We need an overhead travelling crane for cleanrooms at ISO 14644-1 class 5. Our customers swap process modules of up to 630 kg and push them about on floor lifts that shed dirt and block the aisle. I expect about five cranes a year. The hook must cover at least 5.5 m along the room and 1.3 m across, come up to 2.4 m above the floor and go down to 0.5 m. Travel should reach 8 m/min both ways and lifting 3.5 m/min, for up to ten full lifts an hour.

It hangs from the roof steel, whose underside is 4,062 mm above the floor. There are two lines of fixing points, 3,300 mm apart, with four points in each line at 2,400 mm. Each point has four M12 bolts, 90 mm apart across the room and 126 mm along it, and takes 12 kN. Expect points up to 8 mm off across the room and 2 mm off in height. Power is 400 V three-phase, 16 A, from the floor at the front left corner; a slim post there is fine. No beam may sag more than a thousandth of its span under the rated load. A snagged hook must never pull more than 1.6 times the rated load. One failed brake must not drop the load, and one broken wheel axle must not drop the crane. Technicians want to see the chain or rope and the machinery without opening anything.

Build cost should stay under 45,000 euros. We have welding, machining and sheet-metal shops, and a paint line. Regular suppliers do gears, heat treatment, castings, mouldings, extrusions, plastics, printing and electronics, and we buy standard drives and controls.

# The design

## What 630 kg does to the roof

The load weighs 630 × 9.81 = 6.2 kN. I estimate the crane at 750 kg. About 300 kg of that travels, 120 kg of it trolley and hoist.

At the left buffer the hook is 1,030 mm left of centre, so the left runway takes (1,650 + 1,030) / 3,300 = 81 % of what hangs there. The worst steady case is a snagged hook with the overload clutch gripping a tenth above its setting and slipping at 1.43 times the load. I count all travelling mass at the hook and add an eighth of the fixed 450 kg: (901 + 300) × 0.81 + 56 = 1,030 kg, or 10.1 kN on one fixing point. Another 100 kg of travelling mass would still stay under 12 kN.

## Layout choices

| Question | Chosen | Rejected, and why |
|---|---|---|
| Bridge | Underhung, wheels on the runways' lower flanges | Top-running: the hangers come from above, exactly where the carriages must pass |
| Lifting | Single fall of 5 × 15 chain | Rope: a safety factor of five needs 8 mm rope and a 144 mm drum. A 1.9 m lift then moves the hook 36 mm sideways, and torque rises from 207 to 470 N m |
| Runways | Painted mild steel with stainless running strips | All stainless: 313 kg of flanges and webs in the dearer metal, against 34 kg of strips |
| Power to the bridge | Closed cable carrier | Conductor rail: its sliding contacts make dust |
| Hoist gearing | Three stages of 17:71 | Two stages of 17:145: a 300 mm wheel at module 2, against 149 mm |

From the top down: roof steel at 4,062 mm, runway underside at 3,750, girder underside at 3,500, hook saddle at 2,719 when raised.

## Beams that stay straight

The girder is a welded I, 180 × 90 mm, with an 8 mm upper flange, 5 mm web and 12 mm lower flange (I = 14.4 × 10⁶ mm⁴). With 7.4 kN at mid-span it sags FL³/48EI = 1.9 mm; 3.3 mm is allowed. The same section 120 mm high would sag 4.8 mm. The lower flange is also the trolley's track, so it is bright-drawn bar. I estimate 90 MPa there from beam and wheels together, still to be tested.

The runways are 130 × 100 mm. With a loaded carriage between hangers they sag 1.3 mm in 2,400.

Slots in the hanger heads give 10 mm each way across the room. Shims of 0 to 6 mm, 3 mm nominal, set the level.

## Keeping the bridge square

Only the left runway guides. Four 35 mm side rollers run on its flange edges, and eccentric studs set their play. The right carriage floats 6 mm each way to absorb span error; its gear rim starts 7 mm from the flange edge. If one drive stops while the other's carriage rides on two wheels, grip at a friction of 0.15 limits the other to 3.7 kN × 0.15 = 560 N. Over a 3.3 m span and a 0.58 m roller base that puts 3.2 kN on the rollers, which are rated at 7 kN. Dry wheels can grip harder, and the drive's 1,800 N peak would put 10 kN there, so the inverter's torque limit has to be worked out.

M16 screws reach over the flanges from every carriage and trolley plate. After a broken axle the crane drops 5 mm onto them.

## Force on each axis

Travel needs assume 1 % rolling resistance and a one-second ramp. Grip assumes a friction of 0.15.

| Axis | Needs | Has |
|---|---|---|
| Bridge, 930 kg | 91 + 145 = 236 N | Two 0.18 kW drives, 45:1, about 1,000 N each; two of eight wheels grip with 340 N |
| Trolley, 750 kg | 74 + 119 = 193 N | One 0.09 kW drive, 35:1, 418 N |
| Hoist | 6.18 kN × 33.4 mm = 207 N m | Clutch passes 4.0 × 72.9 × 0.92 = 268 N m |

The hook hangs 130 mm towards the trolley's driven wheels, which therefore carry 83 % of the load.

On two wheels only, a bridge carriage puts 3.7 kN on each wheel's pair of 6204 bearings (6.6 kN static each). If chain and gear forces add, the chain wheel's worse 6205 sees about 7 kN. With C = 14 kN that is (14 / 7)³ = 8 million turns, or 6,900 hours of full-load hoisting.

The chain carries 157 MPa against a breaking stress of 800. Lifting takes about 0.45 kW. I use a 1.1 kW motor because a fan would blow dust about, and an oversized frame sheds its heat without one. Two 8 N m spring brakes sit on the load side of the clutch, where the load pulls with 207 / 72.9 = 2.8 N m. Either brake holds alone.

A snag must also stop the drum, brake discs and gears on the load side of the clutch: 0.00047 kg m² at up to 1,500 rpm with an empty hook, or 5.8 J. At 4.5 N m, a clutch that grips a tenth harder already pulls 1.6 times the load, so I set it to 4.0. A tenth weaker, it still passes 241 N m. A tenth harder, it pulls 8.8 kN, which leaves 1.05 kN, so 5.8 / (1.05 / 2) = 11 mm of give is needed; chain and beams give 1 or 2. The hook block needs a preloaded spring pack with that much give above the clutch's pull; its size has to be worked out, and it costs some hook height.

## Catching the dirt

The hoist sits in a tube frame with screwed-on polycarbonate panes. Bellows of clear polyurethane film cover the working chain, which coated fabric would hide, and slack chain falls into an oil-tight bucket.

Two extractors hang from the carriages. One draws on the hoist enclosure and the trolley's wheel space, the other on both carriages near their drive gears. I estimate 0.014 m² of gaps at 1.4 m/s for the enclosure. Trays lie under the bridge wheels, which are not boxed in. Wheel bearings are sealed, and the gearbox breathes into a closed expansion chamber.

## Pieces for five cranes a year

No mould or die pays at this volume, so most shapes come from bar, tube, sheet and plate.

| Family | Material | Process, and what it asks |
|---|---|---|
| Runways, hangers | S235, painted | Saw, laser, weld; running faces stay bare stainless |
| Girder, carriages, trolley plates | 304 | Saw, laser, drill; bearing and axle seats machined |
| Wheels, axles, hook block | 420 | Turn; wheels hardened and ground |
| Travel pinions | Phosphor bronze | Hob; one size for both travels |
| Hoist gears, shafts, chain wheel | 16MnCr5 | Turn, hob or mill, case-harden, grind |
| Gear housings | 6061-T6 | Mill from plate, seats cut in one set-up |
| Chain guides | Acetal | Mill; steel spacers take the clamping |
| Panes | PC | Rout; 6 mm holes for M5 leave room to grow |
| Covers, control box | 5052-H32 | Laser, bend, powder-coat |
| Extractor shells, heads | 304; PA12 | Roll and weld; print |

Gearmotors, brakes, clutch, bearings, chain, hook, bellows, turbines, filters, inverters and sensors are bought.

## Cables, hoses and stopping

Mains rise through a post with a cabinet to the carrier, which bends at 80 mm: five diameters of its thickest cable. The trolley's cable runs through a duct on the girder, then hangs with a suction hose in one free loop, plugged at both ends.

Each travel has a sensor for each direction, allowed to run only while it sees a reflective tape. Dirt or a broken wire therefore stops that direction and leaves the way back open. The emergency stop removes motor power and the brakes' supply.

## Putting it up and getting back in

1. Hang, align and shim the runways.
2. Bolt the saddles to the welded girder, ream the dowel holes through both, and raise it.
3. Close the carriage plates round the runways and the trolley plates round the girder.
4. Raise the enclosure frame, then hang the bench-built hoist on two pins.
5. Fit controls, floor, bellows, hook and panes, then extractors, hoses and cables.
6. Set the clutch under test load, prove the brakes, close the rear pane.

The clutch is set through a window in its housing with the rear pane off.

## Against the brief

- **630 kg:** not fully shown. Beam sag, chain, brakes and the bearings above have their sums; beam stresses, gear teeth, axles, pins, welds, hook and hangers still need theirs before release; proof load to be tested.
- **Coverage:** met, 6.54 × 1.50 m between the sensors' limits.
- **Hook height:** 2.72 m down to 0.32 m with the rigid hook block; still to be checked with the spring pack, which may take 0.3 m.
- **Speeds:** met, 9.4 and 9.5 m/min travel, 4.0 m/min lift.
- **Ten lifts an hour:** motor temperature to be tested.
- **Sag:** met, 1.9 mm in 3,300 and 1.3 mm in 2,400.
- **Roof points:** 10.1 kN with the clutch slipping steadily, but a jerk above 1.8 times the load passes 12 kN; 10.9 kN once the jerk is held to 1.6, to be checked against the crane's real weight; 10 mm sideways and 3 mm in height can be corrected.
- **Overload:** missed until the hook block is sprung. 1.30 in steady slip with the clutch at 4.0 N m, and 1.43 if it grips a tenth harder; the first jerk of a snag pulls harder, past 1.6, and is to be tested.
- **Failed brake, broken axle:** the brake is met, 8 N m against 2.8. The axle isn't shown: the strength of the M16 screws and their plates in the 5 mm drop must be calculated before release.
- **Supply:** met, about 8 A.
- **View of the chain and machinery:** met with the hook lowered. The hoist and its slack chain show through tinted panes, and the working chain through the clear bellows; with the hook raised, their folds lie 8 mm apart and blur it. The film's folding life and shedding, and how long it stays clear, have to be tested.
- **ISO class 5:** to be tested by particle count.
- **45,000 euros:** not costed; bought units, material and shop hours have to be priced before release. Painted runways, standard drives and tool-free processes serve it.

Trade-offs I accept: one chain and one gear train carry the load; each saddle fits only the seat it was reamed with; a carrier trough must come off before the left outer carriage plate; and the free loop hangs some 860 mm below the girder, and lower still at the left end of travel.

## A hard snag

The model that follows still has the rigid hook block, without its spring pack. That holds up release.

design.py (build123d, millimetres) builds the pieces and their assembly, and ends with product, the parts list, where each made piece names the folder of its shop programs. Its other words: bodies: what moves as one, the first standing still; joins: how the copies of a body hold; joints: a tree, each at 0 in the pose drawn; stops: copies that meet at the end of a range; couples: gears, screws, belts and cables; cables: drawn only; order: each copy with the way it comes from, and how far; show: about six seconds of the product at work; stands: false if it is held, hung or bolted down; mounted: what a wall, door or bench holds; slings: cloth or cord fast to two bodies; carries: the load of its use; yearly: how many are made in a year; spec: the ratings, loads, sizes and flows of such a product; drives: what moves each axis; tools: tool points with their payload; tolerances: datums, sizes and fits that matter, by piece. Part 1 of 6:

FILE: design.py
"""Underhung single-girder bridge crane for an ISO 5 cleanroom, 630 kg: bridge, trolley, chain hoist and two dust extractors."""

import math
from collections import defaultdict, namedtuple

from build123d import *


Gear = namedtuple("Gear", "module teeth start end helix", defaults=[0])
Bearing = namedtuple("Bearing", "bore outside width split")
Clip = namedtuple("Clip", "groove slot thick wide lug ear hole gap", defaults=[0] * 4)
Key = namedtuple("Key", "wide high long sunk hub")
Motor = namedtuple("Motor", "body long flange shaft nose box reach")
Connector = namedtuple("Connector", "nose thread flats grip long cable")
Turned = namedtuple("Turned", "start outside inside", defaults=[()])  # steps along z, each (diameter, where it ends)


def pitch_d(gear):
    return gear.module * gear.teeth / math.cos(math.radians(gear.helix))


def tip_d(gear):
    return pitch_d(gear) + 2 * gear.module


def centres(a, b):
    return (pitch_d(a) + pitch_d(b)) / 2


def seat_of(bearing):
    return round(bearing.outside - SEAT_GRIP, 2)


def polar(radius, angle, about=(0, 0)):
    return about[0] + radius * math.cos(math.radians(angle)), about[1] + radius * math.sin(math.radians(angle))


def circle_of(diameter, count, first=45, about=(0, 0)):
    return [polar(diameter / 2, first + k * 360 / count, about) for k in range(count)]


def grid(xs, ys):
    return [(x, y) for x in xs for y in ys]


def both(size):
    return -size, size


# ---- Standard parts
PAYLOAD = 630
CHAMFER = 0.5
PLAY = 0.04  # comes off a shaft that slides into its bore
GRIP = 0.01  # an m6 pin, or the k5 seat under an inner ring that turns; its standing outer ring slides into H7
SEAT_GRIP = 0.01  # M7 seat round the outer ring in a wheel
SLIP = 0.01  # g6: a standing axle in its inner rings, or a spigot in H7
LEAD_IN = 0.8  # at the mouth of a milled seat
PRESS = 0.03  # r6 in an H7 hole
BEND = 1.5  # inner bend radius, in thicknesses
CLEAR = {3: 3.2, 4: 4.5, 5: 5.5, 6: 6.6, 8: 9, 10: 11, 12: 13.5, 18: 18.5, 20: 20.5, 32: 32.5}
PITCH = {3: 0.5, 4: 0.7, 5: 0.8, 6: 1, 8: 1.25, 10: 1.5, 12: 1.75, 16: 2, 18: 1, 20: 1.5, 32: 1.5}
CAP_HEAD = {3: (5.5, 2.5), 4: (7, 3), 5: (8.5, 4), 6: (10, 5), 8: (13, 6), 10: (16, 8), 12: (18, 10), 16: (24, 14)}  # ISO 4762: head, key
HEXAGON = {5: (8, 3.5, 4.7), 10: (16, 6.4, 8.4), 12: (18, 7.5, 10.8), 16: (24, 10, 14.8), 18: (24, 0, 4), 20: (24, 0, 4), 32: (41, 0, 6)}  # flats, head, nut
WASHER = {5: (10, 5.3, 1), 12: (24, 13, 2.5), 16: (30, 17, 3)}  # ISO 7089
B6002, B6004, B6203, B6204 = Bearing(15, 32, 9, 20.4), Bearing(20, 42, 12, 27), Bearing(17, 40, 12, 24.4), Bearing(20, 47, 14, 28.6)
B6205, B6804, B51104 = Bearing(25, 52, 15, 33.6), Bearing(20, 32, 7, 23.8), Bearing(20, 35, 10, 27.5)
CLIP_15, CLIP_17 = Clip(14.3, 1.1, 1, 2.2, 3.6, 3.4, 1.7, 3.3), Clip(16.2, 1.1, 1, 2.3, 3.8, 3.4, 1.7, 3.3)  # DIN 471
CLIP_20, CLIP_24, CLIP_25 = Clip(19, 1.3, 1.2, 2.6, 4, 4, 2, 3.6), Clip(22.9, 1.3, 1.2, 3, 4.4, 4, 2, 4.2), Clip(23.9, 1.3, 1.2, 3, 4.4, 4, 2, 4.2)
CLIP_40, CLIP_47 = Clip(42.5, 1.85, 1.75, 3.9), Clip(49.5, 1.85, 1.75, 4.4)  # DIN 472
THRUST_BALL, THRUST_BALLS = 5.556, 13
KEY_5, KEY_6, KEY_8, KEY_8_LONG = Key(5, 5, 12, 3, 2.3), Key(6, 6, 25, 3.5, 2.8), Key(8, 7, 20, 4, 3.3), Key(8, 7, 50, 4, 3.3)  # DIN 6885 A
PILOT = 3.3  # for a 4.2 tapping screw
BUFFER_D, BUFFER_H = 30, 20
HOSE, CUFF_STRETCH, BUSH_HOLE = 32, 1.055, 12
CONNECTOR_L, CONNECTOR_TAIL, GLAND_L, TEE_STEM, TEE_ARM, TEE_SOCKET = 45, 34, 24, 100, 50, (HOSE + 0.4, 25)
RIVET_HOLE, RIVET_HEAD, RIVET_L, RIVET_THREAD = 7, 8, 9.5, 5.5  # M5 rivet nut, as set
CLINCH = {4: (5.4, 7.9), 5: (6.4, 8.7)}  # self-clinching nut: hole, body
EARTH_LUG = (26.5, 0, 3.4)  # where the wire leaves a ring terminal
O_RING, O_GROOVE = (220, 4), (5.2, 3.1)
CLIP_EYE = (26, 19)  # middle of a hose clip's eye, from its screw
SIGNAL, POWER, HYBRID = Connector(12, 20, 24, 15, 42, 6), Connector(23, 20, 24, 27, 62, 12), Connector(32, 32, 38, 38, 75, 16)  # keyed circular connectors
SOCKET_TAIL, SOCKET_L, PLUG_FROM, INSERT_L = 12, 17, 7, 9
POP_D, POP_HOLE, POP_HEAD = 4, 4.1, (8, 1.5)  # closed-end blind rivet
BUNDLE_R, BUNDLE = 15.5, {"power": (-7, 0), "control": (5.5, 7), "motor": (2, -10.5), "turbine": (10, -4.5)}  # in a cable tie
TIED = [((0, 0), HOSE / 2), (((HOSE + HYBRID.cable) / 2, 0), HYBRID.cable / 2)]  # the loop's hose and cable
SENSOR_D, SENSOR_L, SENSOR_NOSE, SENSOR_SPREAD = 18, 32, 28, 90  # one sensor for each direction, which is free only while it sees its tape
TAPE_W, TAPE_T, RUN_OUT = 25, 0.5, 150  # the leading sensor loses the tape this far before the buffer, and a travel stops in 65; the other keeps it

# ---- Runways; rolled beams are welded from flats
SPAN = 3300
RUNWAY_Z, RUNWAY_H, RUNWAY_W, RUNWAY_FLANGE, RUNWAY_WEB = 3750, 130, 100, 10, 6
RUNWAY_L, RUNWAY_Y = 7500, -440
RUNWAY_HALF = RUNWAY_L / 2  # two lengths, butt-welded and ground flush
RUNWAY_TOP = RUNWAY_Z + RUNWAY_H
STRIP_W, STRIP_T = 30, 4  # bare stainless running face
EDGE_H, EDGE_T, EDGE_Z = 15, 3, RUNWAY_Z - 2  # bare stainless faces for the guide rollers, on the left runway
HANGER_PITCH = 2400
HANGERS = [RUNWAY_Y + (k - 1.5) * HANGER_PITCH for k in range(4)]
PAD, PAD_T, FOOT_T, PAD_GAUGE, PAD_ROW = (210, 280), 10, 12, 88, [(k - 2.5) * 48 for k in range(6)]
PAD_HOLES = grid(both(PAD_GAUGE), PAD_ROW)
SHIM_W, SHIM_T = 34, 3  # the fitter levels the runways with shims of 0 to 6
FOOT_Z = RUNWAY_TOP + PAD_T + SHIM_T
POST, POST_WALL, POST_L = (120, 80), 4, 147
HANGER_HEAD, HANGER_HEAD_T, HANGER_HEAD_HOLES, HANGER_SLOT = (160, 170), 10, grid(both(45), both(63)), 20  # the slots set line and span
STOP_LEG, STOP_T, STOP_L, STOP_BUFFER = 60, 6, 70, 31
STOP_BOLTS = grid([38], both(18))
STOP_Y = RUNWAY_L / 2 - 70
FOOT_STUD_Z, FOOT_STUDS = FOOT_Z + FOOT_T / 2, both(48)
TROUGH_W, TROUGH_H, TROUGH_T, TROUGH_Z = 72, 80, 2, 3840  # guides the bridge's cable carrier outside the left runway
TROUGH_X = -(SPAN + PAD[0] + TROUGH_W) / 2
CONDUIT_D, CONDUIT_R, CONDUIT_L, CONDUIT_END, CONDUIT_SCREWS = 36, 80, 3800, (56, 40, 40), grid(both(22), [0])  # closed cleanroom cable carrier and its end brackets; its TPE cables are rated to flex at five diameters
LAID_R = 65  # of the same cables where they lie still on the bridge

# ---- Girder
GIRDER_Z, GIRDER_H, GIRDER_W, GIRDER_L, GIRDER_FLANGE, GIRDER_WEB = 3500, 180, 90, 3450, 8, 5
GIRDER_TOP = GIRDER_Z + GIRDER_H
TRACK_T = 12  # the lower flange is bright-drawn to h11, so never wider than drawn; beam and wheels stress it with 90 MPa, and 115 when the clutch slips
GIRDER_WEB_H = GIRDER_H - GIRDER_FLANGE - TRACK_T
GAUGE = 27  # holes in the flanges, from the web
SEAT, SEAT_T = (130, 200), 10
SEAT_BOLTS, SEAT_DOWELS, SEAT_DOWEL = grid(both(30), both(75)), [(-50, -38), (50, 38)], 8  # the dowels stand on the flange, and cannot drop out
END_STOP_X, END_STOP, END_STOP_BOLTS, END_STOP_DROP = 1217, (80, 50), grid([22, 64], both(GAUGE)), 30
DUCT_X, DUCT_L, DUCT_W, DUCT_H, DUCT_SKIRT, SHEET = 268, 1700, 86, 80, 32, 1.5
DUCT_FOOT, DUCT_FEET = (30, 70, 30), (-630, 0, 630)
CLASP_W, CLASP_T, CLASP_SCREWS = 105, 3, grid(both(35), [-33])  # the outer feet are brackets round the flange's front edge
DUCT_Z = GIRDER_TOP + DUCT_FOOT[2]
DUCT_SCREW_Z, DUCT_LID_Z = DUCT_H - 15, DUCT_H + BEND * SHEET
DUCT_WAYS = {"hose": (HOSE, -14, 58, 90), "power": (16, 12, 35, 90), "control": (12, 30, 28, 0), "motor": (8, 22, 11, 270), "turbine": (7, 34, 11, 0), "loop": (16, -26, 17, 180)}  # diameter, y, z, way of its slit
DUCT_PLUG_T = 8
GIRDER_CLIPS, GIRDER_TIES, GIRDER_STUD, PENDANT_EYE = [(-1250, 12), (-900, 12)], grid([-1225, -860], [28]), (1470, GAUGE), (1590, -GAUGE)
ARM, ARM_T, ARM_AT = (116, 366), 6, (-1157, 191)  # holds the loop behind the enclosure's way
ARM_SCREWS, ARM_HOSE, ARM_CABLE = grid([ARM_AT[0] + u for u in both(30)], [GAUGE]), (-1185, 340), (-1129, 340)

# ---- End carriages
WHEEL_D, WHEEL_Y, WHEEL_OFFSET = 100, 190, 22  # the offset runs from the web's middle to the first bearing
AXLE_Z = RUNWAY_Z + RUNWAY_FLANGE + STRIP_T + WHEEL_D / 2
AXLE_SHANK = 17
PLATE_T = 10
CARRIAGE_GAP, CARRIAGE_L = 150, 520
CARRIAGE_LOW, CARRIAGE_WAIST, CARRIAGE_HIGH = GIRDER_TOP + 4 - AXLE_Z, -10, 36  # edges of the plates, from the axles
SADDLE_T, SADDLE_Z = 20, GIRDER_TOP + SEAT_T
SADDLE_SCREWS = (-75, -25, 25, 75)
BAR_T, BAR_H, BAR_SCREWS = 25, 60, (-16, 2)
BAR_Y, BAR_Z = (CARRIAGE_L - BAR_T) / 2, AXLE_Z + CARRIAGE_LOW + BAR_H / 2
ROLLER_BAR, ROLLER_OUT = (190, 50, 20), 5
ROLLER_BAR_Z = BAR_Z + BAR_H / 2 - ROLLER_BAR[2]
BRACKET_SCREWS, ROLLER_BAR_SCREWS = [grid(both(30), [z]) for z in (-12, (BAR_H - ROLLER_BAR[2]) / 2)]  # in the end bar's face
ROLLER_D, ROLLER_LIFT, ROLLER_W, ROLLER_COLLAR, ROLLER_THROW, ROLLER_STUD = 35, 1, 18, (20, 14), 1, 33  # KRE 35; its eccentric sets the play to the beam's real width
ROLLER_PITCH = 1.5  # the stud's fine thread, ISO 7063
ROLLER_X = (RUNWAY_W + ROLLER_D) / 2 + EDGE_T + 0.5
CATCH_SCREWS, BRIDGE_SENSORS = grid(both(45), [-37]), grid(both(SENSOR_SPREAD), [-30])
TOW_W, TOW_T, TOW_Z, TOW_SCREWS = 60, 4, -35, grid(both(20), [0])  # arm for the cable carrier
TOW_TOP, TOW_REACH = TROUGH_Z + TROUGH_T + 2 * CONDUIT_R - AXLE_Z - TOW_Z, (PAD[0] + TROUGH_W - CARRIAGE_GAP) / 2 - PLATE_T
TRAY_Y, TRAY_L, TRAY_H, TRAY_SCREWS, TRAY_SCREW_Z = 170, 130, 40, both(40), 25
TRAY_Z = AXLE_Z + CARRIAGE_LOW - 4
SUCTION_PORT, SUCTION_ANGLES = (-198, -60), {-1: 200, 1: 270}
WHEEL_GEAR, TROLLEY_GEAR, PINION_GEAR = Gear(2.5, 48, 35, 49), Gear(2.5, 40, 26.5, 40.5), Gear(2.5, 17, 0, 15)
PINION_BORE, PINION_HUB, PINION_SCREW, PINION_KEY = 20, 12, -6, 1.5
PINION_ANGLE = -20
PINION_AT = polar(centres(WHEEL_GEAR, PINION_GEAR), PINION_ANGLE, (-WHEEL_Y, 0))
REDUCER_D, REDUCER_L, REDUCER_SPIGOT, REDUCER_FLANGE, REDUCER_RATIO = 80, 78, 50, (106, 10), 16
REDUCER_BOLTS, REDUCER_ANGLES = 90, (60, 120, 240, 300)  # from the line of the axles; their heads lie beside the wheel's teeth
REDUCER_THREADS, REDUCER_SCREWS = [[polar(REDUCER_BOLTS / 2, a + turn, about) for a in REDUCER_ANGLES] for turn, about in ((0, (0, 0)), (PINION_ANGLE, PINION_AT))]
BRIDGE_MOTOR, TROLLEY_MOTOR, HOIST_MOTOR = Motor(122, 145, 90, 11, 23, 135, 95), Motor(110, 130, 80, 9, 20, 72, 88), Motor(156, 215, 120, 19, 40, 98, 120)  # IEC 63, 56, 80, all B14
MOTOR_CAP = 65
BRIDGE_RANGE = [RUNWAY_Y + end * (STOP_Y - BUFFER_H - WHEEL_Y - WHEEL_D / 2) for end in (-1, 1)]

# ---- Dust extractors; heights from the can's bottom
CAN_X, CAN_Y, CAN_Z = 1555, -480, 3212
BIN_D, BIN_H, SHELL_D, RIM, RIM_T, BAND_H = 280, 168, 266, (288, 240), 2, 60
SHELL_Z, LID_Z, LID_T = BIN_H + 3 * RIM_T, 336, 6
BAND_RIVETS, BAND_RIVET_Z, BAND_GAP = 10, 50, 0.2
INLET_Z, INLET_FROM, INLET_L, ELBOW_R = 95, 132, 38, 36
HEAD_H, HEAD_LUG, HEAD_FLANGE, HEAD_WELL, HEAD_SCREWS = 88, (97, 30, 26), 6, 14, circle_of(244, 4)
CAP_D, CAP_H, CAP_T, CAP_CORNER, CAP_SCREW_Z, CAP_VENTS = 162, 83, 1, 8, 13, circle_of(130, 8)
TURBINE_SCREWS, FILTER_SCREWS, INTAKE = circle_of(146, 3, 30), circle_of(176, 3, 90), 40
BRACKET_T, TONGUE_W, TONGUE_DROP, TONGUE_SCREWS = 8, 120, 50, grid(both(40), [-32])
TONGUE_Y = -CAN_Y - CARRIAGE_L / 2 - BRACKET_T

# ---- Trolley; x from its middle
TROLLEY_X, HOOK_X = -310, -440
TROLLEY_WHEEL_D, TROLLEY_WHEEL_X, TROLLEY_OFFSET = 80, 195, 20
TROLLEY_GAP, TROLLEY_L, TROLLEY_LOW, TROLLEY_HIGH = 136, 600, -149, 32  # edges of the plates, from the axles
TROLLEY_AXLE_Z = GIRDER_Z + TRACK_T + TROLLEY_WHEEL_D / 2
CROSS_SHAFT_AT, CROSS_SHOULDER = (-TROLLEY_WHEEL_X, -centres(TROLLEY_GEAR, PINION_GEAR)), 28
SPACER_D, SPIGOT_D, SPIGOT_L, SPACERS = 30, 24, 4, grid(both(282), [GIRDER_Z - END_STOP_DROP - TROLLEY_AXLE_Z])  # the spigots line the plates up
SPIGOT_SEAT = SPIGOT_L + 0.5
PIN_D, PIN_PLAY, KEEPER_AT = 25, 0.1, (HOOK_X - TROLLEY_X, -119)
KEEPER, KEEPER_T, KEEPER_HOLES, PIN_GROOVE = (26, 50), 4, grid([0], both(15)), 19
PIN_OFFSETS = both((PIN_GROOVE + KEEPER[0]) / 2 + 0.2)  # two pins keep the motor's weight from tilting the hoist
PINS = [(KEEPER_AT[0] + u, KEEPER_AT[1]) for u in PIN_OFFSETS]
PAD_GAP, PAD_NOSE = 0.5, 16
PAD_L, GUIDE_PADS = (TROLLEY_GAP - GIRDER_W) / 2 - PAD_GAP, grid(both(140), [GIRDER_Z - PAD_GAP - PAD_NOSE / 2 - TROLLEY_AXLE_Z])
TROLLEY_CATCHES, TROLLEY_SENSORS, NOZZLE_AT, TROLLEY_STUD = grid(both(132), [-27]), grid(both(SENSOR_SPREAD), [0]), (0, -20), (200, -127)
WORM_BOLTS, WORM_MIDDLE, WORM_CENTRES, WORM_NECK, WORM_RATIO = 75, 62, 40, 65, 15
WORM_PLATE_T, WORM_PLATE = 8, [(-65, -48), (16, -48), (45, -16), (45, 68), (-65, 68)]  # the gearmotor comes off on this plate, by screws that lie beside it
WORM_PLATE_SCREWS = [*grid([-57], [-40, 22]), *grid(both(34), [58])]
TROLLEY_RANGE = [end * (END_STOP_X - BUFFER_H - SPACERS[1][0] - SPACER_D / 2) - TROLLEY_X for end in (-1, 1)]

# ---- Enclosure
TUBE, TUBE_WALL, PANE_T, FLOOR_T, BEZEL_T = 20, 2, 4, 6, 2
BOX_X, BOX_Z, BAY_W, BOX_H, BOX_D, BAY_STEP = -250, 3060, 430, 300, 530, 80
BOX_TOP = BOX_Z + BOX_H
UPPER_W, UPPER_D, UPPER_H = 612, 438, 250
DOOR_SCREWS, BACK_SCREWS, FLANK_SCREWS, UPPER_SCREWS, END_SCREWS = both(150), (*both(360), *both(120)), both(190), both(80), both(60)  # of the upright panes
FRONT_SCREWS, REAR_SCREWS, SIDE_SCREWS = (-100, 0, 100), (-320, 0, 320), both(160)  # of the floor and the roof
STRAP_AT, STRAP_W, STRAP_L = (FRONT_SCREWS[0], FRONT_SCREWS[1]), 26, 130
CARRIER_X, CARRIER_W, CARRIER_T, CARRIER_SCREWS, CARRIER_BOLT = 286, 40, 4, (56, 78), 34  # cover brackets
CARRIER_Y = TROLLEY_GAP / 2 + PLATE_T
RUN_GAP, COVER_T, COVER_SCREWS, HOSE_HOLE, ORIFICE = 3, 2, both(160), 40, 18  # the top is closed round the girder; 0.014 m2 of gaps draw in air at 1.4 m/s
NOZZLE_Y = TROLLEY_GAP / 2 + INLET_L + ELBOW_R
SIDE_PORTS, FRONT_PORT, CABLE_PORT = [(-205, 3245), (60, 3245)], (-520, 3430), (140, 3580)  # the front port has no hose
FLOOR_HOLE = 136

# ---- Hoist; z along the chain wheel's axis, x to the rear, y up
LINK_D, LINK_P, LINK_W, POCKETS = 5, 15, 17, 7  # EN 818-7, breaks at five times the load; its heap of 0.55 l stands 88 high, 64 under the guide's mouth
CHAIN_R = 2 * POCKETS * LINK_P / math.tau
CHAIN_WHEEL_Z, LIFT = 3270, 2400
POCKET_HALF = math.atan2(math.sin(math.pi / POCKETS), (LINK_P - LINK_D) / (LINK_P + LINK_D) + math.cos(math.pi / POCKETS))
FLAT_LINK_R = (LINK_P + LINK_D) / 2 / math.tan(POCKET_HALF)
POCKET, POCKET_FLOOR = (LINK_P + 2 * LINK_D + 1, LINK_W + 1), FLAT_LINK_R - LINK_D / 2
POCKET_WALL = 3  # upright to just above the link's middle, where it drives; from there a 45 degree flank lets the links swing in and out
HELIX = 12
GEAR_3, PINION_3 = Gear(2, 71, -74, -50, HELIX), Gear(2, 17, -75, -49, -HELIX)
GEAR_2, PINION_2 = Gear(1.5, 71, -92, -76, -HELIX), Gear(1.5, 17, -93, -75, HELIX)
GEAR_1, PINION_1 = Gear(1.25, 71, -106, -94, HELIX), Gear(1.25, 17, -107, -93, -HELIX)
STAGE_ANGLES = (25, -25, -120)
OUTPUT_AT = (0, 0)
THIRD_AT = polar(centres(GEAR_3, PINION_3), STAGE_ANGLES[0])
SECOND_AT = polar(centres(GEAR_2, PINION_2), STAGE_ANGLES[1], THIRD_AT)
INPUT_AT = polar(centres(GEAR_1, PINION_1), STAGE_ANGLES[2], SECOND_AT)
GUIDE_T, CASE_FLOOR, CASE_SPLIT, COVER_FLOOR, COVER_FACE = 25, -48, -80, -113, -131
MOTOR_PLATE_FACE, CLUTCH_FROM, BELL_END, BELL_SPIGOT = 50, 48, 115, 80
BELL_WINDOW, CLUTCH_NUT = (56, 14), 102  # with the rear pane off, a tommy bar sets the clutch under its test load
GEAR_ROOM = [(OUTPUT_AT, 78), (INPUT_AT, 40), (SECOND_AT, 50), (THIRD_AT, 59)]
CASE_WALL = 14
LUG, LUG_STEM, LUG_BOLTS = (70, 110, 100), 55, grid([-CHAIN_R - 19, -CHAIN_R + 19], [98])
LUG_LOW, LUG_PIN = 80, TROLLEY_AXLE_Z + KEEPER_AT[1] - CHAIN_WHEEL_Z
CASE_OUTLINE = [*[(c, r + CASE_WALL) for c, r in GEAR_ROOM], (LUG_BOLTS[0], 18)]
MOTOR_PLATE_OUTLINE = [((-50, -50), 18), (INPUT_AT, 60), (LUG_BOLTS[1], 18), (LUG_BOLTS[0], 18)]
CASE_SCREWS = [polar(GEAR_ROOM[k][1] + CASE_WALL / 2, angle, GEAR_ROOM[k][0]) for k, angle in ((0, 140), (0, 205), (0, 268), (1, 300), (2, 15), (3, 85))]
CASE_DOWELS = [polar(GEAR_ROOM[k][1] + CASE_WALL / 2, angle, GEAR_ROOM[k][0]) for k, angle in ((0, 180), (2, -15))]
CASE_DOWEL, CASE_SINK, END_FLOAT = 5, (10.5, 7), 0.2
DOWEL_SLOT = 6  # the dowel beside the bearings places the cover; the far one clocks it, in an H9 slot that points at the first
DOWEL_SLOT_ANGLE = math.degrees(math.atan2(CASE_DOWELS[1][1] - CASE_DOWELS[0][1], CASE_DOWELS[1][0] - CASE_DOWELS[0][0]))
PRY_SLOT, PRY_SLOTS = (24, 3), [polar(GEAR_ROOM[k][1] + CASE_WALL + 6, angle, GEAR_ROOM[k][0]) for k, angle in ((0, 162), (2, -38))]  # a lever beside each dowel lifts the cover
SEAL_30, SEAL_15 = (30, 47, 7), (15, 26, 7)  # DIN 3760
SLACK_ANGLE, SLACK_L, FUNNEL = 35, 92, 24  # the slack strand leaves the wheel at a slant, past the bellows, and falls free into the bucket
SLACK_START = polar(CHAIN_R, SLACK_ANGLE)
SLACK_MOUTH = polar(SLACK_L, SLACK_ANGLE - 90, SLACK_START)
STRIPPER_SIDE, STRIPPER_TIP, STRIPPER_T, STRIPPER_SCREWS, WHEEL_RIM, WHEEL_GROOVE = 23, 15, 6, grid([-8, 32], [-56]), 73, 48
GUIDE_W, GUIDE_LOW, GUIDE_HIGH, GUIDE_SCREWS = 130, -65, 55, [*grid(both(55), [40]), *STRIPPER_SCREWS]
GUIDE_BORE, GUIDE_RACE, GUIDE_SLOT, GUIDE_CROSS = 75, 87, 7, 20
GUIDE_SPACER, GUIDE_SPACER_HOLE, GUIDE_HALF = (10, 6.4, 2 * GUIDE_T), 10.2, GUIDE_T - 0.1  # steel spacers carry the motor plate, and leave the acetal 0.2 to grow
GUIDE_DOWEL, GUIDE_DOWELS, GUIDE_DOWEL_DEPTHS = 8, [(-55, -45), (62, 16)], (14, 20)  # they line up the gear case, the guides and the motor plate
RING_SCREW = 19.5
MOTOR_SCREWS, MOTOR_SINK = circle_of(100, 4), 10
BRAKE_D, BRAKE_L, BRAKE_FLANGE, BRAKE_DISC, BRAKE_HUB, BRAKE_SCREWS = 103, 49.8, 7, 8, 20, circle_of(90, 3, 90)
SWITCH_SCREWS, SWITCH_L, SWITCH_SLOT = grid([0], both(42)), 80, (5, 2.5)
BREATHER_AT = (20, 40)
BUCKET, BUCKET_Y, BUCKET_BOLTS = (240, 155, 103), 158, grid(both(70), [58])
NECK_D, NECK_Z, RING_Z = 128, 3172, CHAIN_WHEEL_Z + GUIDE_LOW
NECK_SEAL = (FLOOR_HOLE + 22, NECK_D - 4, 8)
CUP_D, CUP_Z, CUP_FLOOR, CUP_SCREWS = 120, 2850, 10, circle_of(50, 4)
BLOCK_H, BLOCK_SLOT, BLOCK_PIN, BLOCK_PIN_Z, BLOCK_D = 70, (5.5, 20), 6, 63, 64
BOWL_Z = 2740
FOLDS_FROM, FOLDS_TO, FOLD_ROOT, CLOTH = 3046, 2890, 38, 0.3  # the folds open to 2850, and the full lift takes 2560
FOLDS = [(104, 0, 0), (122, -4, 1), (128, 2, 2), (116, -6, 3), (126, 4, 4), (132, -2, 3), (118, -8, 2), (124, 2, 0), (114, -6, -2), (130, -8, -4),
         (138, -4, -5), (126, -16, -4), (136, -8, -3), (120, -20, -1), (110, -14, 1), (118, -16, 3), (108, -8, 4), (120, -2, 5), (126, 6, 4), (108, 4, 2)]  # radius, shift, tilt

# ---- Electrics
CONTROL_X, CONTROL_Y, CONTROL, CONTROL_T, CONTROL_LIP = -35, -130, (364, 147, 250), 3, 30
CONTROL_Z = BOX_TOP - TUBE - CONTROL[2] / 2
CONTROL_RAILS, CONTROL_SCREWS, CONTROL_LID_SCREWS = (TROLLEY_X + (UPPER_W - TUBE) / 2, 120), (-250, -220, -190), grid(both(160), both(105))
PORT_ROW, CONTROL_PORTS = -95, {"hoist": (-160, POWER), "cams": (-126, SIGNAL), "trolley": (-92, POWER), "left": (-58, SIGNAL), "right": (2, SIGNAL), "loop": (48, HYBRID), "earth": (92, None),
                                "brake 1": (126, SIGNAL), "brake 2": (160, SIGNAL)}  # across, and the socket, if it is no gland
VENT, VENTS = (90, 10), [-164 + 16 * k for k in range(11)]
HOIST_INVERTER, INVERTER, SUPPLY, CONTACTOR, RELAY, TERMINALS, BREAKERS = (108, 128, 136), (60, 155, 130), (40, 110, 100), (45, 70, 80), (22, 90, 90), (40, 100, 50), (144, 90, 75)
CONTROL_DEVICES = {"Hoist inverter": ((-124, 15), HOIST_INVERTER), "Trolley inverter": ((-28, 3), INVERTER), "Terminal strip": ((30, 15), TERMINALS), "Brake relay": ((70, 15), RELAY)}
BOARD_AT = (132, 15)
EAR, EAR_T, LEDGE = 8, 3, 15  # a device's screws stand this far beyond its body
BOARD, BOARD_HOLES, STANDOFF = (80, 60, 1.6), grid(both(35), both(25)), 10
RESISTOR, RESISTOR_AT, RESISTOR_SCREWS = (185, 100, 44), (-65, 15), grid([-100, 186], [0])
LID_GLAND, LID_STUD, CONTROL_STUD = (140, -55), (80, -70), (130, -50)
PANEL, PANEL_AT, PANEL_WALL, PANEL_BACK_T, PANEL_LID_T, PANEL_BRACKET_T, PANEL_STUD = (190, 188, 110), (1408, -220, 3745), 4, 8, 5, 6, (-65, 50)
PANEL_SCREWS, PANEL_LID_SCREWS, PANEL_BRACKET_X, PANEL_BRACKET_W = [(-55, 80), (15, 80), (-30, -40)], grid(both(85), both(84)), 1388, 100
PANEL_BRACKET_SCREWS, PANEL_STRIPS = grid(both(30), [GAUGE]), grid([12, 58], [8])
SIDE_SOCKETS = {"left motor": (-60, 31, POWER), "control": (-22, 31, POWER), "left turbine": (16, 31, POWER), "loop": (-56, 80, HYBRID), "power": (0, 80, HYBRID)}
FLOOR_SOCKETS = {"right motor": (-55, 31, POWER), "front": (-17, 31, SIGNAL), "rear": (21, 31, SIGNAL), "earth": (59, 31, None), "right turbine": (-8, 80, POWER), "pendant": (52, 80, POWER)}
PILLAR, PILLAR_AT, PILLAR_WALL, PILLAR_EARTH_Z = (100, 100, 3920), (-1820, HANGERS[0] - 55), 3, TROUGH_Z - 25  # carries the cabinet, and covers the cables up to the trough
CABINET, CABINET_Z, CABINET_PORT, CABINET_PORT_AT, CABINET_SCREWS = (400, 500, 180), 1400, (88, 64), -200, grid(both(190), both(240))
CABINET_DEVICES = {"Circuit breakers": ((-110, 110), BREAKERS), "Main contactor": ((-5, 110), CONTACTOR), "Safety relay": ((40, 110), RELAY), "Power supply": ((85, 110), SUPPLY),
                   "Bridge inverter": ((150, 110), INVERTER)}
CABINET_STRIPS = grid(both(22), [-90])
PENDANT, PENDANT_AT, PENDANT_LUG = (70, 60, 300), (2400, 0, 1750), (0, 24, -43)


def wheel_bore(bearing, clip, end):
    """Circlip groove, seat of two bearings, shoulder."""
    return [(seat_of(bearing), -clip.slot), (clip.groove, 0), (seat_of(bearing), 2 * bearing.width), (bearing.outside - 6, end)]


def axle_steps(bearing, clip, plate):
    """Circlip groove, bearing seat, collar, shank in the plate, relief, M16 thread."""
    seat = bearing.bore - SLIP
    return [(seat, -clip.slot), (clip.groove, 0), (seat, 2 * bearing.width), (bearing.bore + 6, 2 * bearing.width + 2), (bearing.outside - 10, plate), (AXLE_SHANK + PRESS, plate + 5), (13, plate + 9), (16, plate + 33)]


# ---- Turned pieces; the 420 of axles, pins, cross shaft and hook block is bought hardened and tempered to a yield of 600 MPa
BRIDGE_WHEEL = Turned(-6, [(WHEEL_D, 32)], wheel_bore(B6204, CLIP_47, 32))
BRIDGE_DRIVE_WHEEL = Turned(-6, [(WHEEL_D, WHEEL_GEAR.start), (tip_d(WHEEL_GEAR), WHEEL_GEAR.end)], wheel_bore(B6204, CLIP_47, WHEEL_GEAR.end))
TROLLEY_WHEEL = Turned(-6, [(TROLLEY_WHEEL_D, TROLLEY_GEAR.start), (100, 34)], wheel_bore(B6203, CLIP_40, 34))
TROLLEY_DRIVE_WHEEL = Turned(-6, [(TROLLEY_WHEEL_D, TROLLEY_GEAR.start), (tip_d(TROLLEY_GEAR), TROLLEY_GEAR.end)], wheel_bore(B6203, CLIP_40, TROLLEY_GEAR.end))
BRIDGE_AXLE = Turned(-5, axle_steps(B6204, CLIP_20, CARRIAGE_GAP / 2 - WHEEL_OFFSET))
TROLLEY_AXLE = Turned(-5, axle_steps(B6203, CLIP_17, TROLLEY_GAP / 2 - TROLLEY_OFFSET))
PINION = Turned(-PINION_HUB, [(35, 0), (tip_d(PINION_GEAR), PINION_GEAR.end)], [(PINION_BORE, PINION_GEAR.end)])
CROSS_PINION = TROLLEY_OFFSET + TROLLEY_GEAR.start
CROSS_SHAFT = Turned(-84, [(PINION_BORE - PLAY, -CARRIER_Y - CLIP_20.slot), (CLIP_20.groove, -CARRIER_Y), (PINION_BORE + GRIP, PINION_HUB - CROSS_PINION), (24, CROSS_PINION - PINION_HUB),
                           (PINION_BORE + GRIP, CARRIER_Y), (CLIP_20.groove, CARRIER_Y + CLIP_20.slot), (PINION_BORE - PLAY, 158)])
CROSS_SHAFT_KEYS = [*both(CROSS_PINION + PINION_KEY), 141]
TROLLEY_SPACER = Turned(-SPIGOT_L, [(SPIGOT_D - SLIP, 0), (SPACER_D, TROLLEY_GAP), (SPIGOT_D - SLIP, TROLLEY_GAP + SPIGOT_L)], [(12, 24), (0, TROLLEY_GAP - 24), (12, TROLLEY_GAP + SPIGOT_L)])
GUIDE_PAD = Turned(0, [(30, PAD_L), (PAD_NOSE, PAD_L + 8)], [(6, 20), (0, PAD_L + 8)])
SUSPENSION_PIN = Turned(-90, [(PIN_D - PIN_PLAY, -CARRIER_Y - KEEPER_T - 0.3), (PIN_GROOVE, -CARRIER_Y + 0.3), (PIN_D - PIN_PLAY, CARRIER_Y - 0.3), (PIN_GROOVE, CARRIER_Y + KEEPER_T + 0.3), (PIN_D - PIN_PLAY, 90)])
SLEEVE = (32, 3, (TROLLEY_GAP - LUG[0]) / 2 - 0.5)  # they only centre the lug: the pins pass with 1 mm of play
TEE_ORIFICE = Turned(-TEE_SOCKET[1], [(TEE_SOCKET[0] - 0.1, 0)], [(ORIFICE, 0)])  # shares the air between the enclosure and the trolley's wheels
OUTPUT_BORE, OUTPUT_HUB = 24, -106  # shrunk on: the fit alone carries 460 N m, and the key alone would bear 137 MPa under the load's 207 N m
CHAIN_WHEEL = Turned(OUTPUT_HUB - 5, [(OUTPUT_BORE - PLAY, OUTPUT_HUB - CLIP_24.slot), (CLIP_24.groove, OUTPUT_HUB), (OUTPUT_BORE + PRESS, CASE_FLOOR + 1), (25 + GRIP, -33), (30, -20), (WHEEL_RIM, -GUIDE_SLOT / 2),
                                      (WHEEL_GROOVE, GUIDE_SLOT / 2), (WHEEL_RIM, 20), (30, 33), (25 + GRIP, 48), (CLIP_25.groove, 48 + CLIP_25.slot), (25 - PLAY, 53)], [(0, 37), (8, 53)])
THIRD_SHAFT = Turned(COVER_FLOOR - 11, [(20 + GRIP, COVER_FLOOR), (25 - PLAY, -103 - CLIP_25.slot), (CLIP_25.groove, -103), (25 - PLAY, PINION_3.start), (tip_d(PINION_3), PINION_3.end), (26, CASE_FLOOR), (20 + GRIP, CASE_FLOOR + 11)])
SECOND_SHAFT = Turned(COVER_FLOOR - 8, [(15 + GRIP, COVER_FLOOR), (17 - PLAY, -109 - CLIP_17.slot), (CLIP_17.groove, -109), (17 - PLAY, PINION_2.start), (tip_d(PINION_2), PINION_2.end), (19, CASE_FLOOR), (15 + GRIP, CASE_FLOOR + 8)])
INPUT_SHAFT = Turned(-210, [(14 - PLAY, COVER_FACE - 1), (15 + GRIP, COVER_FLOOR), (18, PINION_1.start), (tip_d(PINION_1), PINION_1.end), (18, CASE_FLOOR), (15 + GRIP, -GUIDE_T),
                            (15 - PLAY, CLUTCH_FROM - CLIP_15.slot), (CLIP_15.groove, CLUTCH_FROM), (15 - PLAY, 70)])
OUTPUT_GEAR = Turned(OUTPUT_HUB, [(44, GEAR_3.start), (tip_d(GEAR_3), GEAR_3.end), (33, CASE_FLOOR)], [(OUTPUT_BORE, CASE_FLOOR)])  # its boss leads the 605 N of thrust into the inner ring
SECOND_GEAR = Turned(-103, [(39, GEAR_2.start), (tip_d(GEAR_2), GEAR_2.end), (39, PINION_3.start)], [(25, PINION_3.start)])
FIRST_GEAR = Turned(-109, [(30, GEAR_1.start), (tip_d(GEAR_1), GEAR_1.end), (30, PINION_2.start)], [(17, PINION_2.start)])
OUTPUT_KEY, THIRD_KEY, SECOND_KEY, CLUTCH_KEY = (OUTPUT_HUB + CASE_FLOOR) / 2, -90, -101.5, 59
BRAKE_KEYS = [COVER_FACE - k * BRAKE_L - BRAKE_FLANGE - BRAKE_HUB / 2 for k in range(2)]
CLUTCH_BELL = Turned(MOTOR_PLATE_FACE - 4, [(BELL_SPIGOT - PLAY, MOTOR_PLATE_FACE), (HOIST_MOTOR.flange, BELL_END)], [(72, BELL_END - 4), (BELL_SPIGOT, BELL_END)])
BELLOWS_RING = Turned(-50, [(NECK_D, NECK_Z - RING_Z), (134, -30), (48, 0)], [(116, -36), (30, 0)])
BELLOWS_CUP = Turned(0, [(CUP_D + 4, 8), (CUP_D, 30)], [(B51104.bore + 0.2, CUP_FLOOR), (CUP_D - 8, 30)])
HOOK_BLOCK = Turned(0, [(BLOCK_D, BLOCK_H)], [(B51104.outside + 1, 31), (0, BLOCK_H)])
CHAIN_PIN = Turned(-20, [(BLOCK_PIN - PLAY, 10), (BLOCK_PIN + GRIP, 20)])  # passes the narrowest link of EN 818-7, and only its tail is tight in the block; tempered tough to 1350 MPa, as a clevis's load pin is

X, Y, Z = Vector(1, 0, 0), Vector(0, 1, 0), Vector(0, 0, 1)
LOW, HIGH = (Align.CENTER, Align.CENTER, Align.MIN), (Align.CENTER, Align.CENTER, Align.MAX)
CUT = Mode.SUBTRACT


# ======== Sketches and blanks that several pieces share
def at(x, y, z, up=Z, along=None):
    """A place whose own z points along up, and whose own x along the other way given."""
    return Plane((x, y, z), x_dir=along or (Y if abs(up.X) > 0.9 else X), z_dir=up).location


def chamfered(start, steps, side):
    """Corners (radius, z) of turned steps, outside (1) or inside (-1). Edges get a lead-in; circlip grooves and tooth tips stay sharp."""
    points, starts = [], [start, *[end for _, end in steps]]
    for k, (d, end) in enumerate(steps):
        for z, way, other in ((starts[k], 1, k - 1), (end, -1, k + 1)):
            drop = side * (d - steps[other][0]) / 2 if 0 <= other < len(steps) else math.inf
            edge = d and drop > 2.6 * CHAMFER and d not in map(tip_d, (GEAR_1, GEAR_2, GEAR_3))
            points += [(d / 2 - side * CHAMFER, z), (d / 2, z + way * CHAMFER)][::way] if edge else [(d / 2, z)]
    return points


def half_section(shape):
    inside = chamfered(shape.start, shape.inside or [(0, shape.outside[-1][1])], -1)
    with BuildSketch(Plane.XZ) as section:
        Polygon(*chamfered(shape.start, shape.outside, 1), *inside[::-1], align=None)
    return section.sketch


def folded(plane, t, *corners):
    """Section of a bent strip, from the corners of its middle line."""
    with BuildSketch(plane) as section:
        with BuildLine():
            FilletPolyline(*corners, radius=(BEND + 0.5) * t)
        trace(line_width=t)
    return section.sketch


def wrapped(circles, z):
    """The outline that a band takes round circles, which are listed anticlockwise."""
    pairs = zip(circles, circles[1:] + circles[:1])
    ways = [math.degrees(math.atan2(b[1] - a[1], b[0] - a[0]) - math.acos((r - s) / math.dist(a, b))) for (a, r), (b, s) in pairs]
    with BuildSketch(Plane.XY.offset(z)) as outline:
        with BuildLine():
            for k, (centre, r) in enumerate(circles):
                come, go = ways[k - 1], ways[k]
                Line(polar(circles[k - 1][1], come, circles[k - 1][0]), polar(r, come, centre))
                ThreePointArc(*[polar(r, a, centre) for a in (come, come + (go - come) % 360 / 2, go)])
        make_face()
    return outline.sketch


def backlash(gear):
    return 0.06 * gear.module


def lead(gear):
    return math.pi * pitch_d(gear) / math.tan(math.radians(gear.helix))


def toothed_rim(gear):
    """20 degree involute teeth on a thin rim, with a tooth on +x at mid-width."""
    pitch = pitch_d(gear) / 2
    pressure = math.atan(math.tan(math.radians(20)) / math.cos(math.radians(gear.helix)))
    base, root, tip = pitch * math.cos(pressure), pitch - 1.25 * gear.module, tip_d(gear) / 2
    foot = max(base, root)

    def flank(tooth, side, r):
        roll = math.acos(min(base / r, 1))
        half = math.pi / 2 / gear.teeth - backlash(gear) / 2 / pitch + math.tan(pressure) - pressure - math.tan(roll) + roll
        return polar(r, tooth * 360 / gear.teeth + side * math.degrees(half))

    edges = []
    for k in range(gear.teeth):
        edges += [Edge.make_three_point_arc(*[flank(k, side, r) for r in (foot, (foot + tip) / 2, tip)]) for side in (-1, 1)]
        edges += [Edge.make_line(flank(k, side, root), flank(k, side, foot)) for side in (-1, 1) if foot > root]
        edges += [Edge.make_line(flank(k, -1, tip), flank(k, 1, tip)), Edge.make_line(flank(k, 1, root), flank(k + 1, -1, root))]
    outline, width = Pos(0, 0, gear.start) * Wire.combine(edges)[0], gear.end - gear.start
    with BuildPart() as rim:
        if gear.helix:
            helix = Edge.make_helix(abs(lead(gear)), width, pitch, (0, 0, gear.start), lefthand=gear.helix < 0)
            sweep(Rot(0, 0, -180 * width / lead(gear)) * Face(outline), helix, is_frenet=True)
        else:
            extrude(Face(outline), width, dir=Z)
        Hole(pitch - 2 * gear.module, 200)
    return rim.part


def key_seat(key, d, z):
    with BuildSketch(Plane((round(d) / 2 - key.sunk, 0, z), x_dir=Z, z_dir=X)) as seat:
        SlotOverall(key.long, key.wide)
    return seat.sketch


def keyed_bore(key, d):
    with BuildSketch() as bore:
        Circle(d / 2)
        Rectangle(d / 2 + key.hub, key.wide, align=(Align.MIN, Align.CENTER))
    return bore.sketch


def round_piece(shape, gear=None, seats=(), keyway=None):
    """A turned blank with its teeth, its key seats (key, diameter, z) and the keyway of its bore."""
    if gear:
        shape = shape._replace(outside=[(pitch_d(gear) - 2.7 * gear.module if d == tip_d(gear) else d, end) for d, end in shape.outside])
    with BuildPart() as piece:
        revolve(half_section(shape), Axis.Z)
        for key, d, z in seats:
            extrude(key_seat(key, d, z), key.high, mode=CUT)
        if keyway:
            extrude(keyed_bore(keyway, shape.inside[0][0]), 200, both=True, mode=CUT)
        if gear:
            add(toothed_rim(gear))
    return piece.part


def plate(size, t, holes=(), corner=0):
    """A rectangle that stands on z = 0, with rows of holes, each (diameter, places)."""
    with BuildPart() as piece:
        with BuildSketch():
            RectangleRounded(*size, corner) if corner else Rectangle(*size)
            for d, places in holes:
                with Locations(*places):
                    Circle(d / 2, mode=CUT)
        extrude(amount=t)
    return piece.part


def seat_hole(d, depth):
    """What a seat and its lead-in take away below z = 0."""
    with BuildPart() as bore:
        with BuildSketch(Plane.XZ):
            Polygon((0, 0), (0, -depth), (d / 2, -depth), (d / 2, -LEAD_IN), (d / 2 + LEAD_IN, 0), align=None)
        revolve(axis=Axis.Z)
    return bore.part


def ring(outside, inside, high):
    with BuildPart() as piece:
        Cylinder(outside / 2, high, align=LOW)
        Hole(inside / 2)
    return piece.part


# ======== Runways
def make_runway_flange():
    return plate((RUNWAY_HALF, RUNWAY_W), RUNWAY_FLANGE)


def make_runway_web():
    bolts = [(STOP_Y + u - RUNWAY_HALF / 2, AXLE_Z - RUNWAY_Z - RUNWAY_H / 2 + v) for u, v in STOP_BOLTS]
    return plate((RUNWAY_HALF, RUNWAY_H - 2 * RUNWAY_FLANGE), RUNWAY_WEB, [(CLEAR[10], bolts)])


def make_running_strip():
    return plate((RUNWAY_HALF, STRIP_W), STRIP_T)


def make_guide_strip():
    return plate((RUNWAY_HALF, EDGE_T), EDGE_H)


def make_runway_pad():
    return plate(PAD, PAD_T, [(CLEAR[10], PAD_HOLES)], 5)


def make_hanger_shim():
    return plate((SHIM_W, PAD[1]), SHIM_T, [(CLEAR[10], grid([0], PAD_ROW))], 5)


def make_hanger_foot():
    with BuildPart() as foot:
        add(plate(PAD, FOOT_T, [(10, PAD_HOLES)], 5))
        with Locations(*[at(x, y, FOOT_T / 2, X) for x, y in grid(both(PAD[0] / 2), FOOT_STUDS)]):
            Hole(5 / 2, 12)  # for the troughs and the earth wires
    return foot.part


def make_hanger_post():
    with BuildPart() as post:
        with BuildSketch():
            RectangleRounded(*POST, 2 * POST_WALL)
            RectangleRounded(POST[0] - 2 * POST_WALL, POST[1] - 2 * POST_WALL, POST_WALL, mode=CUT)
        extrude(amount=POST_L)
    return post.part


def make_hanger_head():
    with BuildPart() as head:
        add(plate(HANGER_HEAD, HANGER_HEAD_T, [(20, [(0, 0)])], 5))
        with BuildSketch():
            with Locations(*HANGER_HEAD_HOLES):
                SlotCenterToCenter(HANGER_SLOT, CLEAR[12])
        extrude(amount=HANGER_HEAD_T, mode=CUT)
    return head.part


def make_carrier_trough():
    """Along y, from one hanger to the next."""
    side, mid = (TROUGH_W - TROUGH_T) / 2, TROUGH_T / 2
    with BuildPart() as trough:
        extrude(folded(Plane.XZ, TROUGH_T, (-side, TROUGH_H), (-side, mid), (side, mid), (side, TROUGH_H)), HANGER_PITCH / 2 - 1, both=True)
        with Locations(*CONDUIT_SCREWS):
            Hole(CLEAR[5] / 2)
        for x, d in ((side, CLEAR[5]), (-side, 12)):  # screw and driver pass through the outer wall
            with Locations(*[at(x, y, FOOT_STUD_Z - TROUGH_Z, X) for y in both(HANGER_PITCH / 2 - FOOT_STUDS[1])]):
                Hole(d / 2, TROUGH_T)
    return trough.part


def angle(legs, long):
    """Angle bar along z, with its heel on the axis."""
    with BuildPart() as bar:
        with BuildSketch():
            Rectangle(legs[0], STOP_T, align=Align.MIN)
            Rectangle(STOP_T, legs[1], align=Align.MIN)
        extrude(amount=long / 2, both=True)
    return bar.part


def make_runway_stop():
    with BuildPart() as stop:
        add(angle((STOP_LEG, STOP_LEG), STOP_L))
        with Locations(*[at(0, u, v, X) for u, v in STOP_BOLTS]):
            Hole(CLEAR[10] / 2)
        with Locations(at(STOP_BUFFER, 0, 0, Y)):
            Hole(8 / 2)
    return stop.part


# ======== Girder
def make_girder_lower_flange():
    bolts = [(end * (END_STOP_X + u), v) for end in (-1, 1) for u, v in END_STOP_BOLTS]
    return plate((GIRDER_L, GIRDER_W), TRACK_T, [(CLEAR[10], bolts), (8, [PENDANT_EYE])])


def make_girder_upper_flange():
    screws = [*grid([DUCT_X], both(GAUGE)), *[(PANEL_BRACKET_X + u, v) for u, v in PANEL_BRACKET_SCREWS], *ARM_SCREWS]
    clasps = [(DUCT_X + x + u, v) for x in DUCT_FEET[::2] for u, v in CLASP_SCREWS]
    return plate((GIRDER_L, GIRDER_W), GIRDER_FLANGE, [(6, screws), (CLEAR[6], clasps), (5, [*GIRDER_CLIPS, GIRDER_STUD])])


def make_girder_web():
    return plate((GIRDER_L, GIRDER_WEB_H), GIRDER_WEB)


def make_girder_seat():
    return plate(SEAT, SEAT_T, [(CLEAR[12], SEAT_BOLTS), (SEAT_DOWEL, SEAT_DOWELS)], 5)


def make_trolley_stop():
    with BuildPart() as stop:
        add(angle(END_STOP, GIRDER_W))
        with Locations(*[at(u, 0, v, Y) for u, v in END_STOP_BOLTS]):
            Hole(CLEAR[10] / 2)
        with Locations(at(0, END_STOP_DROP, 0, X)):
            Hole(8 / 2)
    return stop.part


def make_duct_foot():
    return plate(DUCT_FOOT[:2], DUCT_FOOT[2], [(CLEAR[6], grid([0], both(GAUGE)))])


def make_duct_bracket():
    """z = 0 under the flange."""
    low, high, front = CLASP_T / 2, GIRDER_FLANGE + DUCT_FOOT[2] + CLASP_T / 2, -GIRDER_W / 2 - (BEND + 0.5) * CLASP_T
    with BuildPart() as bracket:
        extrude(folded(Plane.YZ, CLASP_T, (CLASP_SCREWS[0][1] + 7, low), (front, low), (front, high), (GAUGE + 10, high)), CLASP_W / 2, both=True)
        for d, places, z in ((6, CLASP_SCREWS, low), (11, CLASP_SCREWS, high), (6, grid([0], both(GAUGE)), high)):  # its own screws pass through the upper leg
            with Locations(*[(x, y, z) for x, y in places]):
                Hole(d / 2, CLASP_T)
    return bracket.part

def make_duct():
    side = (DUCT_W - SHEET) / 2
    with BuildPart() as duct:
        extrude(folded(Plane.YZ, SHEET, (-side, DUCT_H), (-side, SHEET / 2), (side, SHEET / 2), (side, DUCT_H)), DUCT_L / 2, both=True)
        with Locations(*grid(DUCT_FEET, both(GAUGE))):
            Hole(CLEAR[6] / 2)
        with Locations(*[at(x, 0, DUCT_SCREW_Z, Y) for x in DUCT_FEET]):
            Hole(PILOT / 2)
    return duct.part


def make_duct_lid():
    side, top = (DUCT_W + SHEET) / 2, DUCT_LID_Z + SHEET / 2
    with BuildPart() as lid:
        extrude(folded(Plane.YZ, SHEET, (-side, top - DUCT_SKIRT), (-side, top), (side, top), (side, top - DUCT_SKIRT)), DUCT_L / 2, both=True)
        with Locations(*[at(x, 0, DUCT_SCREW_Z, Y) for x in DUCT_FEET]):
            Hole(CLEAR[5] / 2)
    return lid.part


def make_duct_grommet():
    """Closes an end of the duct round the hose and the cables; drawn before it is squeezed."""
    with BuildPart() as grommet:
        with BuildSketch():
            with Locations((0, (SHEET + DUCT_LID_Z) / 2)):
                RectangleRounded(DUCT_W - 2 * SHEET + 2, DUCT_LID_Z - SHEET + 2, 3)
            for d, y, z, way in DUCT_WAYS.values():
                with Locations(Location((y, z, 0), (0, 0, way))):
                    Circle(d / 2, mode=CUT)
                    Rectangle(DUCT_W, 1, align=(Align.MIN, Align.CENTER), mode=CUT)  # the cable is laid in from the side
        extrude(amount=DUCT_PLUG_T)
    return grommet.part


def make_loop_arm():
    holes = ((CLEAR[6], ARM_SCREWS), (CLEAR[32], [ARM_HOSE, ARM_CABLE]))
    return plate(ARM, ARM_T, [(d, [(x - ARM_AT[0], y - ARM_AT[1]) for x, y in places]) for d, places in holes], 8)


def make_panel_bracket():
    mid = PANEL_BRACKET_T / 2
    wall = PANEL_AT[1] + mid
    with BuildPart() as bracket:
        extrude(folded(Plane.YZ, PANEL_BRACKET_T, (GIRDER_W / 2, mid), (wall, mid), (wall, 158)), PANEL_BRACKET_W / 2, both=True)
        with Locations(*PANEL_BRACKET_SCREWS):
            Hole(CLEAR[6] / 2)
        with Locations(*[at(PANEL_AT[0] - PANEL_BRACKET_X + u, wall, PANEL_AT[2] - GIRDER_TOP + v, Y) for u, v in PANEL_SCREWS]):
            Hole(5 / 2)
    return bracket.part


# ======== End carriages
def make_carriage_saddle():
    with BuildPart() as saddle:
        add(plate((CARRIAGE_GAP, SEAT[1]), SADDLE_T, [(12, SEAT_BOLTS), (SEAT_DOWEL, SEAT_DOWELS)]))
        with Locations(*[at(x, y, SADDLE_T / 2, X) for x, y in grid(both(CARRIAGE_GAP / 2), SADDLE_SCREWS)]):
            Hole(10 / 2, 26)
    return saddle.part


def make_carriage_end_bar():
    with BuildPart() as bar:
        Box(CARRIAGE_GAP, BAR_T, BAR_H)
        with Locations(*[at(x, 0, z, X) for x, z in grid(both(CARRIAGE_GAP / 2), BAR_SCREWS)]):
            Hole(8 / 2, 20)
        with Locations(*[at(x, 0, z, Y) for x, z in BRACKET_SCREWS + ROLLER_BAR_SCREWS]):
            Hole(8 / 2)
    return bar.part


def make_roller_bar():
    with BuildPart() as bar:
        add(plate(ROLLER_BAR[:2], ROLLER_BAR[2], [(ROLLER_COLLAR[0], grid(both(ROLLER_X), [ROLLER_OUT]))]))
        with Locations(*[at(x, 0, ROLLER_BAR[2] / 2, Y) for x, _ in ROLLER_BAR_SCREWS]):
            Hole(CLEAR[8] / 2)
    return bar.part


def make_tow_arm():
    """Reaches round the trough; z points away from the carriage."""
    mid, out = TOW_T / 2, TOW_REACH + TROUGH_W / 2 + 12
    with BuildPart() as arm:
        extrude(folded(Plane.YZ, TOW_T, (-14, mid), (30, mid), (30, out), (TOW_TOP - mid, out), (TOW_TOP - mid, TOW_REACH - 34)), TOW_W / 2, both=True)
        with Locations(*TOW_SCREWS):
            Hole(CLEAR[6] / 2)
        with Locations(*[at(0, TOW_TOP, TOW_REACH + u, Y) for u, _ in CONDUIT_SCREWS]):
            Hole(CLEAR[5] / 2, 2 * TOW_T)
    return arm.part


def carriage_plate(holes):
    """x along the runway, y up from the axles; the front ear is long enough for the reducer."""
    end = CARRIAGE_L / 2
    shared = [(AXLE_SHANK, grid(both(WHEEL_Y), [0])), (16, CATCH_SCREWS), (CLEAR[10], grid(SADDLE_SCREWS, [SADDLE_Z + SADDLE_T / 2 - AXLE_Z])),
              (CLEAR[8], grid(both(BAR_Y), [BAR_Z + z - AXLE_Z for z in BAR_SCREWS])), (5, grid([y + u for y in both(TRAY_Y) for u in TRAY_SCREWS], [TRAY_Z + TRAY_SCREW_Z - AXLE_Z]))]
    with BuildPart() as side:
        with BuildSketch() as outline:
            Polygon((-end, CARRIAGE_LOW), (end, CARRIAGE_LOW), (end, CARRIAGE_HIGH), (150, CARRIAGE_HIGH), (104, CARRIAGE_WAIST), (-14, CARRIAGE_WAIST), (-60, CARRIAGE_HIGH), (-end, CARRIAGE_HIGH), align=None)
            fillet(outline.vertices(), 10)
            for d, places in shared + holes:
                with Locations(*places):
                    Circle(d / 2, mode=CUT)
        extrude(amount=PLATE_T)
    return side.part
